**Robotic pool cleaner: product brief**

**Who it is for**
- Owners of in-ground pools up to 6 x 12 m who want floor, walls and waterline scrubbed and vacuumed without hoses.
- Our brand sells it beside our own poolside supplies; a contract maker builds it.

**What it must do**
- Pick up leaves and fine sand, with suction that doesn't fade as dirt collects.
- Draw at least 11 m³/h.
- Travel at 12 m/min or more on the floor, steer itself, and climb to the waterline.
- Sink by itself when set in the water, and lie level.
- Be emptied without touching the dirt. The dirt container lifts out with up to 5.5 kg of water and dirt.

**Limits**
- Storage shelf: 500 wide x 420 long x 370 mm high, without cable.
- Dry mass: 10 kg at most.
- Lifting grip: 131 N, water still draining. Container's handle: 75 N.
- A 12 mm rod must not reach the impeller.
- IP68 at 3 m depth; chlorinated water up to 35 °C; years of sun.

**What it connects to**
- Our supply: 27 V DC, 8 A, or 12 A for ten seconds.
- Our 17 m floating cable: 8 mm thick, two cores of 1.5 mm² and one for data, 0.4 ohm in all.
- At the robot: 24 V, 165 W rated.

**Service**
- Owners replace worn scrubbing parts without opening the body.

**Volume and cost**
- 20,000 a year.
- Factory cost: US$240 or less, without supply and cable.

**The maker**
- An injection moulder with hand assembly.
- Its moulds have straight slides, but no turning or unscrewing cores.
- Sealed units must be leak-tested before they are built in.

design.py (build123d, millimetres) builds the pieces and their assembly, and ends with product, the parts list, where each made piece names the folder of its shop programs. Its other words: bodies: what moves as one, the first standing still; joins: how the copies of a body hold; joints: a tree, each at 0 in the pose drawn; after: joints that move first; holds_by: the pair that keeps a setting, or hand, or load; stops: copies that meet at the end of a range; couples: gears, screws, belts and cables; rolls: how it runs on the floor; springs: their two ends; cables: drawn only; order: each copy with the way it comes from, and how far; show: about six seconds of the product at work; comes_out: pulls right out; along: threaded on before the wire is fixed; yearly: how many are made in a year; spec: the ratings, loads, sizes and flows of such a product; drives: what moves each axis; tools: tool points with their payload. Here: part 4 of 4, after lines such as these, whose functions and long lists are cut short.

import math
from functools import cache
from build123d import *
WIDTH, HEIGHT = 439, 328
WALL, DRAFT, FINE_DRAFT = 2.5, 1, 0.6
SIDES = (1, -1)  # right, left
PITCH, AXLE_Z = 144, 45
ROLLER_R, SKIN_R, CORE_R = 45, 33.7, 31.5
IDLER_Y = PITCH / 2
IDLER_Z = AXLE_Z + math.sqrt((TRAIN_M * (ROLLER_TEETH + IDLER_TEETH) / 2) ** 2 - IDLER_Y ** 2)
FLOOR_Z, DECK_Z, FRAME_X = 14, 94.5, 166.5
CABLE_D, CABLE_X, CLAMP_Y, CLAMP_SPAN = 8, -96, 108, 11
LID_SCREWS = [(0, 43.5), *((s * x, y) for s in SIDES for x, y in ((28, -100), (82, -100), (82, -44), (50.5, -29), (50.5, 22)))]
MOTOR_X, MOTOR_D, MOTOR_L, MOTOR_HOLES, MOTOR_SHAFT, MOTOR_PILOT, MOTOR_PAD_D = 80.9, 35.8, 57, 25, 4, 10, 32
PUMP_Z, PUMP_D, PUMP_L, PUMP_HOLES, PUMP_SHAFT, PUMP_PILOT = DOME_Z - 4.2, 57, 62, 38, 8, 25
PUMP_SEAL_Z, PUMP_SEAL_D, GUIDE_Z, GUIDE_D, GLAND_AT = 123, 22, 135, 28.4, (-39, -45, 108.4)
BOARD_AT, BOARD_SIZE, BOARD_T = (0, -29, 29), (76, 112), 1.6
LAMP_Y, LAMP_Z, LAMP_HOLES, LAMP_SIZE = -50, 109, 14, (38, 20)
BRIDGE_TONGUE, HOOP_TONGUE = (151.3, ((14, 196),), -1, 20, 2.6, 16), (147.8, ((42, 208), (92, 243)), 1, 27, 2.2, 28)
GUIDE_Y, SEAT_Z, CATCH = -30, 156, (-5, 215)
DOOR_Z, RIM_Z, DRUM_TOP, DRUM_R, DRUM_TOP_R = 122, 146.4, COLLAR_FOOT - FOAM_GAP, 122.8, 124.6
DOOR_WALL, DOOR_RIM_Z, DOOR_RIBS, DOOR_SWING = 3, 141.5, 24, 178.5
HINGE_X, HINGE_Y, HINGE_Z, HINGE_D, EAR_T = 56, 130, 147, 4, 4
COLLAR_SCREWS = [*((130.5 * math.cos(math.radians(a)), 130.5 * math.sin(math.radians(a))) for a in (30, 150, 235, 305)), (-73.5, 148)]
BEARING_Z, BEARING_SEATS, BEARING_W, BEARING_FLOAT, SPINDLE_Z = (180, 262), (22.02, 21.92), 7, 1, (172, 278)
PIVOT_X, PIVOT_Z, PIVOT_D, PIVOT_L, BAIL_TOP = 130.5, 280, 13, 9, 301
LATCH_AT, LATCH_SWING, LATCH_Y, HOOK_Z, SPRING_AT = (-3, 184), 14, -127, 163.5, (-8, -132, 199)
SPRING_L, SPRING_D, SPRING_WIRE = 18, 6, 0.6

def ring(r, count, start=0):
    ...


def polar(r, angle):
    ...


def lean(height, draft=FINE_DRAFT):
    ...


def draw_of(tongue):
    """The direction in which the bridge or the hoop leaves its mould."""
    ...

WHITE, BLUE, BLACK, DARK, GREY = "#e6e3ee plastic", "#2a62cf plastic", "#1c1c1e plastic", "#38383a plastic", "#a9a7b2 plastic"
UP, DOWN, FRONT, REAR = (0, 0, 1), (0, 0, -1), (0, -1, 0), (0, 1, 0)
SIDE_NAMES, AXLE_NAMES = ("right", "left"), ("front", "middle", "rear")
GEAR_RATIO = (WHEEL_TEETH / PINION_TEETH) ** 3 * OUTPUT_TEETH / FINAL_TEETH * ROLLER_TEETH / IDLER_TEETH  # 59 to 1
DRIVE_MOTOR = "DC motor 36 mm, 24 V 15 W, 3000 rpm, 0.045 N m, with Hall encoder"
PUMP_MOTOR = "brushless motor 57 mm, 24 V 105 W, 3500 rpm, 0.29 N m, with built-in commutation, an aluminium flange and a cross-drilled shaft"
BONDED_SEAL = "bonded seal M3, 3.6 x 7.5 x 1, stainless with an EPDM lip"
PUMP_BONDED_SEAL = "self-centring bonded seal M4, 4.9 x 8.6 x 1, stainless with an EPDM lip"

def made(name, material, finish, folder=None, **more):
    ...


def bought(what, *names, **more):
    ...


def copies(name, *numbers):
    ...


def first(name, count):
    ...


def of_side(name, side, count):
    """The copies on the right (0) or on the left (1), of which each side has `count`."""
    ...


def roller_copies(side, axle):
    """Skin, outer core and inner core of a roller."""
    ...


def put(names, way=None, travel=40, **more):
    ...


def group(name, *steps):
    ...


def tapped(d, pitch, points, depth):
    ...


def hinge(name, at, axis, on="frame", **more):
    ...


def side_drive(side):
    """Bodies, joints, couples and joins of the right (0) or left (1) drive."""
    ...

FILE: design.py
def side_steps(side):
    """The steps of assembly that each side has: motor, gearbox, side wall, and last the rollers, which go in and come out one at a time."""
    word, s, n = SIDE_NAMES[side], SIDES[side], side + 1
    out, inward = (s, 0, 0), (-s, 0, 0)
    motor = [put(f"Drive shaft seal-{n}", out, 12),
             group(f"{word} motor", put([f"Drive motor-{n}", f"Drive rotor-{n}"]), put(f"Drive motor pad-{n}", out, 25)),
             put(f"@{word} motor", path=[[-s * 22, 0, 0], [0, 0, 60]]),
             *(put(list(seal), out, 15) for seal in zip(of_side("Motor washer", side, 2), of_side("Motor washer lip", side, 2))),
             put(of_side("Motor screw", side, 2), out, 15), put(f"Motor pinion-{n}", out, 12)]
    gearbox = [group(f"{word} gearbox", put(f"Gearbox case-{n}"), put(f"Gearbox bush-{n}", out, 12), put(f"Gear pin-{n}", inward, 60),
                     put(f"Output gear-{n}", inward, 60), put(f"Axle-{n}", out, 55), put(f"Final cluster gear-{n}", inward, 50), put(f"Cluster gear-{n + 2}", inward),
                     put(f"Cluster gear-{n}", inward), put(f"Gearbox lid-{n}", inward, 20), put(of_side("Case screw", side, 4), inward, 15)),
               put(f"@{word} gearbox", out, 25)]
    rollers = []
    for k, axle in enumerate(AXLE_NAMES):
        skin, outer, inner = roller_copies(side, k)
        number = 3 * side + k + 1
        rollers += [group(f"{word} {axle} roller", put(skin), put(outer, out, 85), put(inner, inward, 85), put(f"Roller latch-{number}", inward, 15)),
                    put(f"@{word} {axle} roller", DOWN, 90), put(f"Roller axle-{number}", out, 65),
                    group(f"{word} {axle} wheel", put(f"Wheel-{number}"), put(f"Tyre-{number}", out, 30)), put(f"@{word} {axle} wheel", out, 25),
                    put(f"Wheel screw-{number}", out, 85), put(f"Wheel cap-{number}", out, 15)]
    wall = [group(f"{word} side", put(f"Side frame-{n}"), put(of_side("Inner bush", side, 5), out, 12), put(of_side("Roller gear", side, 3), out, 45),
                  put(of_side("Idler gear", side, 2), out, 25),
                  group(f"{word} cover", put(f"{word.capitalize()} cover-1"), put(of_side("Outer bush", side, 5), inward, 25), *([] if side else [put("Side float-1", inward, 50)])),
                  put(f"@{word} cover", out, 80), put(of_side("Cover screw", side, 3), inward, 25), put(f"Bay float-{n}", inward, 55)),
            put(f"@{word} side", out, 70)]
    return motor, gearbox, wall, rollers


def lead(d, finish, *points):
    """A cable through points (place, direction) of the frame."""
    return {"d": d, "finish": finish, "through": [["frame", list(at), list(way)] for at, way in points]}


def twin(d, spread, *points):
    """A red and a black core side by side; spread is the step from their middle line to the red one."""
    return [lead(d, finish, *((tuple(Vector(at) + Vector(spread) * s), way) for at, way in points)) for s, finish in zip(SIDES, ("red rubber", "black rubber"))]


# Sockets on the control board, from its middle; all lie open from above while the lid is off
SOCKETS = {"supply": (24, -7), "pump": (-24, -7), "pump signal": (-24, 40), "right motor": (16, -18), "left motor": (-16, -18), "lamp": (0, -18)}
SUPPLY_PITCH = 3.96  # JST VH


def socket(name):
    return (SOCKETS[name][0] + BOARD_AT[0], SOCKETS[name][1] + BOARD_AT[1], BOARD_AT[2] + BOARD_T + 6)


def motor_leads(side, plug):
    """Two cores for a drive motor, and a four-core lead for its encoder."""
    back, (x, y, z), low = side * (MOTOR_X - MOTOR_L - 4), plug, IDLER_Z - 18
    return [*twin(1.6, (1.25, 0, 0), ((back, -IDLER_Y + 4, low), DOWN), ((x + 5, y - 9, z + 7), REAR), ((x + 5, y, z), DOWN)),
            lead(3, "grey rubber", ((back, -IDLER_Y - 3, low), DOWN), ((x - 2.5, y - 12, z + 9), REAR), ((x - 2.5, y, z), DOWN))]


def meander(y, xs, low, high):
    """A service loop: upright runs at each x, down and up in turn, which half circles join."""
    points = []
    for k, (a, b) in enumerate(zip(xs, xs[1:])):
        z, way = (high, 1) if k % 2 else (low, -1)
        points += [((a, y, z), (0, 0, way)), (((a + b) / 2, y, z + way * abs(b - a) / 2), (b - a, 0, 0)), ((b, y, z), (0, 0, -way))]
    return points

def supply_cores():
    """Plus, data and minus of the floating cable lie side by side, and fan out to pins 1, 2 and 3 of their socket."""
    x, y, z = socket("supply")
    run = [((GLAND_AT[0] + 8, *GLAND_AT[1:]), (1, 0, 0)), ((-23, -42, 96), DOWN), *meander(-41, (-22, 0, 24), 58, 82)]
    return [lead(d, finish, *((tuple(Vector(at) + Vector(0, 2 * k, 0)), way) for at, way in run), ((x, y + k * SUPPLY_PITCH, z), DOWN))
            for k, d, finish in ((1, 2.6, "red rubber"), (0, 1.2, "grey rubber"), (-1, 2.6, "black rubber"))]


drives, steps = [side_drive(side) for side in (0, 1)], [side_steps(side) for side in (0, 1)]
both = lambda parts, k: [item for part in parts for item in part[k]]
CANISTER = [*(f"{name}-1" for name in ("Drum", "Valve flap", "Latch mount", "Latch spring", "Collar", "Collar gasket", "Cyclone block", "Finder gasket", "Finder plate",
                                       "Sleeve", "Tip gasket", "Dirt cup", "Screen frame", "Mesh", "Top cap", "Cap float", "Lobed cover", "Outlet guard")),
            *first("Hinge pin", 2), *first("Bearing outer ring", 2), *first("Spindle seal", 2), *first("Pivot bush", 2), *first("Pivot screw", 2),
            *first("Collar screw", len(COLLAR_SCREWS)), *first("Friction ring", 2), *first("Flap screw", 2), *first("Stack screw", 6), *first("Cup screw", 3), *first("Cap screw", 3)]
LIFT, EPDM = 450, {"material": "rubber EPDM", "finish": "black rubber"}
SPONGE = ("foam", "black rubber")  # closed-cell EPDM; the flat seals have an adhesive back

product = {
    "name": "Robotic pool cleaner with 18 hydrocyclones",
    "yearly": 20000,
    "pieces": {
        **made("Chassis", "PP-GF30", BLACK), **made("Side frame", "ABS", BLACK), **made("Right cover", "ASA", WHITE), **made("Left cover", "ASA", WHITE),
        **made("Bridge", "ASA", WHITE), **made("Hoop", "ASA", WHITE), **made("Trim", "ASA", BLUE), **made("Apron", "ASA", "#262628 plastic"),
        **made("Badge", "ASA", "#c9ccd2 plastic"), **made("Rear cover", "ASA", "#262628 plastic"), **made("Rear float", "foam", WHITE),
        **made("Side float", "foam", GREY), **made("Bay float", "foam", DARK), **made("Front float", "foam", DARK), **made("Cap float", "foam", GREY),
        **made("Intake", "PP", DARK), **made("Duct", "ABS", BLACK), **made("Duct gasket", *SPONGE), **made("Inlet seal", *SPONGE),
        **made("Cable clamp", "PP-GF30", BLACK), **made("Roller support", "ASA", GREY), **made("Roller latch", "acetal (POM)", DARK),
        **made("Long roller core", "ABS", DARK), **made("Short roller core", "ABS", DARK),
        **made("Long roller skin", "TPE", "#4a4b4d plastic"), **made("Short roller skin", "TPE", "#4a4b4d plastic"),
        **made("Roller gear", "acetal (POM)", DARK), **made("Roller axle", "acetal (POM)", DARK), **made("Idler gear", "acetal (POM)", "white plastic"),
        **made("Inner bush", "HDPE", BLACK, "bush"), **made("Outer bush", "HDPE", BLACK, "bush"), **made("Gearbox bush", "HDPE", BLACK, "bush"),
        **made("Wheel", "ASA", WHITE), **made("Tyre", "TPU", "#1f6fe5 plastic"), **made("Wheel cap", "ASA", WHITE),
        **made("Gearbox case", "ABS", DARK), **made("Gearbox lid", "acetal (POM)", DARK), **made("Motor pinion", "acetal (POM)", DARK),
        **made("Cluster gear", "acetal (POM)", "white plastic"), **made("Final cluster gear", "PBT-GF30", "#e8dfc4 plastic"), **made("Output gear", "acetal (POM)", "white plastic"),
        **made("Axle", "stainless steel 316", "stainless steel"), **made("Motor box", "PP-GF30", BLACK),
        **made("Box lid", "PP-GF30", BLACK), **made("Box gasket", "rubber EPDM", "black rubber"), **made("Cooling plate", "aluminium 6061-T6", "black anodised aluminium"),
        **made("Control board", "FR4", "green plastic"), **made("Light board", "FR4", "white plastic"), **made("Lens", "PC", "clear"),
        **made("Drive motor pad", "PP-GF30", BLACK), **made("Drive dog", "acetal (POM)", DARK, "dog"), **made("Shaft dog", "acetal (POM)", DARK, "dog"),
        **made("Drum", "PC", "clear"), **made("Door", "PC", "clear"), **made("Valve flap", "rubber EPDM", "black rubber"),
        **made("Hub seal", *SPONGE), **made("Cup seal", *SPONGE), **made("Collar gasket", *SPONGE), **made("Tip gasket", *SPONGE),
        **made("Latch", "acetal (POM)", "#c8181c plastic"), **made("Latch mount", "PC", "#4c4c4e plastic"), **made("Latch spring", "stainless steel 304", "stainless steel"),
        **made("Collar", "ABS", DARK), **made("Cyclone block", "ABS", DARK), **made("Finder gasket", *SPONGE), **made("Finder plate", "ABS", DARK),
        **made("Sleeve", "ABS", DARK), **made("Dirt cup", "ABS", DARK), **made("Screen frame", "PP", "#d4d4d4 plastic"),
        **made("Impeller shaft", "stainless steel 316", "stainless steel"), **made("Impeller", "PP-GF30", BLACK),
        **made("Top cap", "ABS", DARK), **made("Lobed cover", "ASA", BLUE), **made("Outlet guard", "PC", "clear"), **made("Bail", "PP-GF30", "#262628 plastic"),
        **made("Pivot bush", "acetal (POM)", BLACK), **made("Catch", "acetal (POM)", BLACK, "pivot_bush"),
        **bought(DRIVE_MOTOR, "Drive motor", finish="zinc steel", material="steel", grams=165, threads=tapped(3, 0.5, ring(MOTOR_HOLES / 2, 2), 6)),
        **bought(DRIVE_MOTOR, "Drive rotor", finish="stainless steel", material="steel", grams=85),
        **bought(PUMP_MOTOR, "Pump motor", finish="blackened steel", material="steel", grams=560, threads=tapped(4, 0.7, ring(PUMP_HOLES / 2, 4, 45), 8)),
        **bought(PUMP_MOTOR, "Pump rotor", finish="stainless steel", material="steel", grams=170),
        **bought("lip seal 4 x 12 x 6 with stainless garter spring", "Drive shaft seal", finish="black rubber", material="rubber FKM", grams=1),
        **bought("lip seal 8 x 22 x 7 with stainless garter spring", "Pump shaft seal", "Spindle seal", finish="black rubber", material="rubber FKM", grams=4),
        **bought("woven polypropylene filter mesh, 250 micron", "Mesh", finish="#8c8d8f plastic", material="PP", grams=4),
        **bought("BEARING 608", "Bearing inner ring", "Bearing outer ring", finish="stainless steel", material="stainless steel 440C"),  # hardened
        **bought("ORING 12x2", "Lens O ring", **EPDM), **bought("ORING 13x1.5", "Friction ring", **EPDM),
        **bought("ORING 49x2", "Outer flange O ring", **EPDM),
        **bought("ring of EPDM sponge cord, 235 x 4", "Door seal", material="foam", finish="black rubber", grams=4),
        **bought("EPDM washer 16 x 21 x 1 for an M16 gland", "Gland washer", grams=0.2, **EPDM),
        **bought("self-locking cap nut DIN 986 M6", "Impeller nut", material="stainless steel 316", finish="stainless steel", grams=4,
                 threads=[{"male": False, "d": 6, "pitch": 1, "from": [0, 0, 0], "to": [0, 0, 8]}]),
        **bought("GLAND M16", "Cable gland", finish=BLACK),
        **bought(BONDED_SEAL, "Motor washer", material="stainless steel 316", finish="stainless steel", grams=0.2),
        **bought(BONDED_SEAL, "Motor washer lip", grams=0.01, **EPDM),
        **bought(PUMP_BONDED_SEAL, "Pump washer", material="stainless steel 316", finish="stainless steel", grams=0.2),
        **bought(PUMP_BONDED_SEAL, "Pump washer lip", grams=0.01, **EPDM),
        **{name: {"bought": what, "finish": "stainless steel", "material": "stainless steel 316"} for what, names in {
            "ISO2338 5x55": ["Gear pin"], "slotted spring pin ISO 13337, 4 x 10": ["Hinge pin"], "slotted spring pin ISO 13337, 2.5 x 12": ["Cross pin"],
            "ISO7045 M3x10": ["Motor screw"], "ISO7045 M4x12": ["Pump screw"],  # both pre-coated with a threadlocker
            "DIN6799 6": ["Shaft clip"],
            "TAPPING 4.2x70": ["Wheel screw"], "TAPPING 4.2x22": ["Trim screw"], "TAPPING 4.2x16": ["Lug screw", "Pivot screw"], "TAPPING 4.2x9.5": ["Catch screw"],
            "TAPPING 4.2x13": ["Support screw", "Box screw", "Gearbox screw", "Duct screw", "Clamp screw", "Ledge screw", "Cover screw", "Apron screw"],
            "TAPPING 3.5x13": ["Lid screw", "Cup screw"], "TAPPING 3.5x38": ["Stack screw"],
            "TAPPING 2.9x9.5": ["Case screw", "Board screw", "Lamp screw", "Collar screw", "Flap screw", "Cap screw"]}.items() for name in names},
    },
    "bodies": {
        "frame": ["Chassis-1"], **drives[0][0], **drives[1][0],
        "pump": ["Pump rotor-1", "Drive dog-1", "Cross pin-3"],
        "canister": CANISTER,
        "impeller": ["Impeller shaft-1", "Impeller-1", "Impeller nut-1", "Shaft dog-1", "Shaft clip-1", *first("Cross pin", 2), *first("Bearing inner ring", 2)],
        "bail": ["Bail-1"], "latch": ["Latch-1"], "door": ["Door-1", "Door seal-1", "Hub seal-1", "Cup seal-1"],
    },
    "joins": [
        *both(drives, 3), ["Badge-1", "Apron-1", "glue"], ["Rear float-1", "Rear cover-1", "glue"], ["Front float-1", "Chassis-1", "press"],
        ["Side float-1", "Right cover-1", "press"], ["Pump shaft seal-1", "Cooling plate-1", "press"], ["Cross pin-3", "Pump rotor-1", "press"],
        ["Bearing outer ring-2", "Sleeve-1", "press"],
        ["Latch mount-1", "Drum-1", "weld"], ["Mesh-1", "Screen frame-1", "weld"],  # both by ultrasound
        *([f"{seal}-1", f"{seat}-1", "glue"] for seal, seat in (("Inlet seal", "Duct"), ("Duct gasket", "Duct"), ("Collar gasket", "Collar"), ("Tip gasket", "Sleeve"),
                                                                ("Door seal", "Door"), ("Hub seal", "Door"), ("Cup seal", "Door"))),
    ],
    "joints": [
        *both(drives, 1),
        hinge("pump", (0, 0, PUMP_Z), UP),
        # The canister stands on its two lugs and on the door's foot, and the folded bail's two hooks hold it down on the inlet's seal.
        # Once the bail is raised it is the hand that holds it
        {"name": "canister", "type": "slide", "on": "frame", "moves": "canister", "at": [0, 0, SEAT_Z], "axis": list(UP), "range": [0, LIFT], "comes_out": True,
         "holds_by": "hand", "after": {"bail": 90}},
        hinge("impeller", (0, 0, BEARING_Z[1]), UP, "canister"),
        hinge("bail", (0, 0, PIVOT_Z), (1, 0, 0), "canister", range=[0, 90], holds_by=["Friction ring-1", "Bail-1"]),
        hinge("latch", (LATCH_AT[0], LATCH_Y, LATCH_AT[1]), REAR, "canister", range=[0, LATCH_SWING]),
        hinge("door", (0, HINGE_Y, HINGE_Z), (1, 0, 0), "canister", range=[0, DOOR_SWING], holds_by=["Latch-1", "Door-1"],
              after={"bail": 90, "canister": LIFT, "latch": LATCH_SWING}),
    ],
    "stops": [
        {"joint": "canister", "at": 0, "between": ["Drum-1", "Trim-1"]},
        {"joint": "bail", "at": 0, "between": ["Bail-1", "Catch-1"]}, {"joint": "bail", "at": 90, "between": ["Bail-1", "Top cap-1"]},
        {"joint": "latch", "at": 0, "between": ["Latch-1", "Latch mount-1"]}, {"joint": "latch", "at": LATCH_SWING, "between": ["Latch-1", "Latch mount-1"]},
        {"joint": "door", "at": DOOR_SWING, "between": ["Door-1", "Drum-1"]},  # folded right back, against the inlet's scroll
    ],
    "couples": [*both(drives, 2), {"follows": "impeller", "drive": "pump", "ratio": 1, "between": ["Shaft dog-1", "Drive dog-1"]}],
    "springs": [{"copy": "Latch spring-1", "from": ["latch", list(SPRING_AT)], "to": ["canister", [SPRING_AT[0] + SPRING_L, *SPRING_AT[1:]]]}],
    # 0.045 N m through the gearing at 60% gives 1.6 N m on a side's three rollers, at 51 rpm; the bridges' 1 A limit gives the peak.
    # The pump moves about 13 m3/h against 1.35 m of water: 48 W, for 0.24 N m at the impeller and 0.035 at the seals and bearings. Its jet gives 7.4 N.
    # On a wall the robot runs at half speed: 1.7 N of weight and 0.9 N of drag against the jet ask for a friction of 0.35.
    "drives": [
        *({"joint": f"{word} front roller", "by": [f"Drive motor-{n}", f"Drive rotor-{n}"], "rated": round(0.045 * GEAR_RATIO * 0.6, 1), "peak": 2.1,
           "speed": round(3000 * 6 / GEAR_RATIO), "brake": False} for n, word in enumerate(SIDE_NAMES, 1)),
        {"joint": "pump", "by": ["Pump motor-1", "Pump rotor-1"], "rated": 0.29, "peak": 0.4, "speed": 3500 * 6, "brake": False},
    ],
    "tools": [{"on": "Door-1", "at": [0, -60, DOOR_Z + DOOR_WALL], "payload_kg": 5.5}],  # a canister full of water and dirt, as it leaves the pool
    "rolls": {"along": list(FRONT), "wheels": [[f"{word} {axle} roller", roller_copies(side, k)[0]] for side, word in enumerate(SIDE_NAMES) for k, axle in enumerate(AXLE_NAMES)]},
    # Rails: the poolside supply gives 27 V, 8 A (12 A for ten seconds); it trips on overload, and its off button cuts it. The floating cable (17 m, 2 x 1.5 mm2,
    # 0.4 ohm) brings 24 V to J1 at the rated 6.8 A, and 23 V at the peak of 9.1 A. Bridges and logic, 2.1 A at most, lie behind the 3 A fuse;
    # 5 V, 40 mA and 3.3 V, 15 mA come from the board's two regulators.
    # Commands from the supply's radio and buttons, and reports back: a third core of 0.25 mm2 in the floating cable, to J1 and the LIN transceiver U8.
    # Drive motors: an H-bridge each (DRV8871, 0.8 A, limited to 1 A), by two cores from J2 and J3; four more carry the Hall encoder's 5 V and signals.
    # Pump: 24 V, 5.1 A (7 A at the peak) by two cores from J4, over a shunt and the switch Q2 in its plus side; its own board commutates it,
    # with speed command and tacho by a three-core lead from J5.
    # Lamp: 13 mA from J6, switched by Q1. The inertial sensor is on the board, the leak electrodes under it. There is no brake, and no stop button on the robot.
    # The four leads from the lid lie in loops of about 200 mm, so that they are plugged with the lid held 100 mm over the box.
    "cables": [
        lead(CABLE_D, "grey rubber", ((GLAND_AT[0] + 8, *GLAND_AT[1:]), (-1, 0, 0)), ((GLAND_AT[0] - 25, *GLAND_AT[1:]), (-1, 0, 0)), ((-88, -20, GLAND_AT[2]), REAR),
             ((CABLE_X, 80, DECK_Z + 4.1), REAR), ((CABLE_X, CLAMP_Y + 12, DECK_Z + 4.1), REAR), ((CABLE_X, 150, 106), (0, 1, 0.4)), ((CABLE_X, 215, 128), (0, 1, 0.1))),
        *supply_cores(),
        *twin(2.2, (0, 1.2, 0), ((27.5, -6, PUMP_Z - PUMP_L + 6), (1, -0.3, 0)), ((36, -14, 68), UP), ((24, -32.5, 90), (-1, -0.3, 0)),
              *meander(-33, (12, -6, -24), 56, 80), (socket("pump"), DOWN)),
        lead(2, "grey rubber", ((27.5, 6, PUMP_Z - PUMP_L + 6), (1, 0.3, 0)), ((36, 10, 68), UP), ((36, 10, 82), UP), ((34, 18, 90), (-0.3, 1, 0)), ((32, 26, 82), DOWN),
             ((32, 26, 56), DOWN), ((22, 24, 46), (-1, -0.3, 0)), ((-15, 13, 46), (-1, -0.3, 0)), (socket("pump signal"), DOWN)),
        *(core for s, word in zip(SIDES, SIDE_NAMES) for core in motor_leads(s, socket(f"{word} motor"))),
        *twin(1, (0, -0.6, 0), ((0, LAMP_Y, LAMP_Z - BOARD_T - 3), DOWN), ((-12, LAMP_Y, 86), DOWN), *meander(LAMP_Y, (-12, 0, 12), 48, 84), ((12, LAMP_Y, 56), DOWN),
              (socket("lamp"), DOWN)),
    ],
    "order": [
        put("Chassis-1"), put(first("Roller support", 4), DOWN, 80), put(first("Support screw", 8), UP, 20),
        group("power unit",
              put("Motor box-1"), put("Control board-1", UP, 80), put(first("Board screw", 4), UP, 80), *both(steps, 0), put("Box gasket-1", UP, 10),
              group("lid", put("Box lid-1"), put("Gland washer-1", (-1, 0, 0), 15), put("Cable gland-1", (-1, 0, 0), 15),
                    put("Lens O ring-1", DOWN, 30), put("Lens-1", DOWN, 30), put("Light board-1", DOWN, 30), put(first("Lamp screw", 2), DOWN, 30),
                    put("Outer flange O ring-1", UP, 10), group("cooler", put("Cooling plate-1"), put("Pump shaft seal-1", UP, 15)), put("@cooler", UP, 10),
                    put(["Pump motor-1", "Pump rotor-1"], DOWN, 60), *(put(list(seal), UP, 20) for seal in zip(first("Pump washer", 4), first("Pump washer lip", 4))),
                    put(first("Pump screw", 4), UP, 20), put("Drive dog-1", UP, 20), put("Cross pin-3", (*polar(1, 60), 0), 15)),
              put("@lid", UP, 100), put(first("Lid screw", len(LID_SCREWS)), UP, 20), *both(steps, 1)),
        put("@power unit", UP, 110), put(first("Box screw", 4), UP, 20), put(first("Gearbox screw", 4), UP, 20),
        put("Intake-1", (0, -lean(1, DRAFT), -1), 95), group("duct", put("Duct-1"), put("Duct gasket-1", DOWN, 10), put("Inlet seal-1", UP, 10)),
        put("@duct", UP, 50), put(first("Duct screw", 4), UP, 20), put("Cable clamp-1", UP, 20), put(first("Clamp screw", 2), UP, 20), put("Front float-1", UP, 50),
        put("Apron-1", UP, 80), put(copies("Apron screw", 2, 4, 6, 8), DOWN, 40), put("Badge-1", (0, -0.9, 0.44), 10),
        *both(steps, 2), put(first("Ledge screw", 4), UP, 20), put(first("Lug screw", 4), DOWN, 20),
        put("Trim-1", UP, 150), put("Bridge-1", FRONT, 180), put("Hoop-1", tuple(draw_of(HOOP_TONGUE)), 170),
        *(put(names, path=[[-s * 30, 0, 0], [0, 0, 150]]) for n, s in enumerate(SIDES, 1)
          for names in ([*copies("Trim screw", n, n + 2, n + 4), f"Catch-{n}"], f"Catch screw-{n}")),
        group("rear", put("Rear cover-1"), put("Rear float-1", UP, 40)), put("@rear", REAR, 130), put(copies("Apron screw", 1, 3, 5, 7), DOWN, 40),
        *both(steps, 3),
        group("canister",
              put("Cyclone block-1"), put("Collar-1", DOWN, 80), put("Collar gasket-1", DOWN, 80),
              group("spindle", put("Sleeve-1"),
                    group("shaft", put("Impeller shaft-1"), put(["Bearing inner ring-2", "Bearing outer ring-2"], UP, 65), put("Shaft clip-1", (-1, 0, 0), 15)),
                    put("@shaft", UP, 125), put("Spindle seal-2", UP, 55), put("Cross pin-2", (1, 0, 0), 15),
                    put(["Bearing inner ring-1", "Bearing outer ring-1"], DOWN, 70), put("Spindle seal-1", DOWN, 60), put("Shaft dog-1", DOWN, 55), put("Cross pin-1", (1, 0, 0), 35)),
              put("@spindle", DOWN, 150), put("Tip gasket-1", DOWN, 65),
              put("Finder gasket-1", UP, 70), put("Finder plate-1", UP, 85), put("Impeller-1", UP, 50), put("Impeller nut-1", UP, 15),
              group("cap", put("Top cap-1"), put("Cap float-1", UP, 35), put("Outlet guard-1", UP, 10), put("Lobed cover-1", UP, 75), put(first("Cap screw", 3), DOWN, 40)),
              put("@cap", UP, 75), put(first("Stack screw", 6), DOWN, 60),
              group("screen", put("Screen frame-1"), put("Mesh-1", UP, 60)), put("@screen", DOWN, 100), put("Dirt cup-1", DOWN, 70), put(first("Cup screw", 3), DOWN, 60),
              group("door", put("Door-1"), put("Door seal-1", UP, 30), put("Cup seal-1", UP, 55), put("Hub seal-1", UP, 15)),
              group("drum", put("Drum-1"), put("Valve flap-1", UP, 80), put(first("Flap screw", 2), UP, 80),
                    put("@door", DOWN, 40), put("Hinge pin-1", (1, 0, 0), 15), put("Hinge pin-2", (-1, 0, 0), 15),
                    group("latch", put("Latch mount-1"), put("Latch-1", REAR, 20), put("Latch spring-1", REAR, 15)), put("@latch", path=[[-5, 0, 0], [0, 0, 20], [0, -30, 0]])),
              put("@drum", DOWN, 125), put(first("Collar screw", len(COLLAR_SCREWS)), UP, 20)),
        put("@canister", UP, 200), put("Bail-1", UP, 130, turn={"at": [0, 0, PIVOT_Z], "axis": [1, 0, 0], "angle": 25}),
        *(put(f"{name}-{n}", (s, 0, 0), 20) for n, s in enumerate(SIDES, 1) for name in ("Friction ring", "Pivot bush", "Pivot screw")),
    ],
    "show": [
        {"move": {"roll": 300, "pump": 2160}, "seconds": 2, "steady": True},
        {"move": {"roll": 0, "pump": 4320}, "seconds": 2, "steady": True},
        {"move": {"bail": 90}, "seconds": 0.7}, {"move": {"canister": LIFT}, "seconds": 1},
        {"move": {"latch": LATCH_SWING}, "seconds": 0.3}, {"move": {"door": 84}, "seconds": 0.6},
    ],
    "spec": {"size": [WIDTH, 2 * (PITCH + ROLLER_R), HEIGHT], "grams": 8750, "volts": 24, "watts": 165, "ip": 68,
             # Lifted out full of water by the hoop; the full canister carried by its bail
             "loads": [{"on": "Hoop-1", "newtons": 131, "way": list(UP), "at": [0, 180, 285]}, {"on": "Bail-1", "newtons": 75, "way": list(REAR), "at": [0, 125, 296]}]},
}
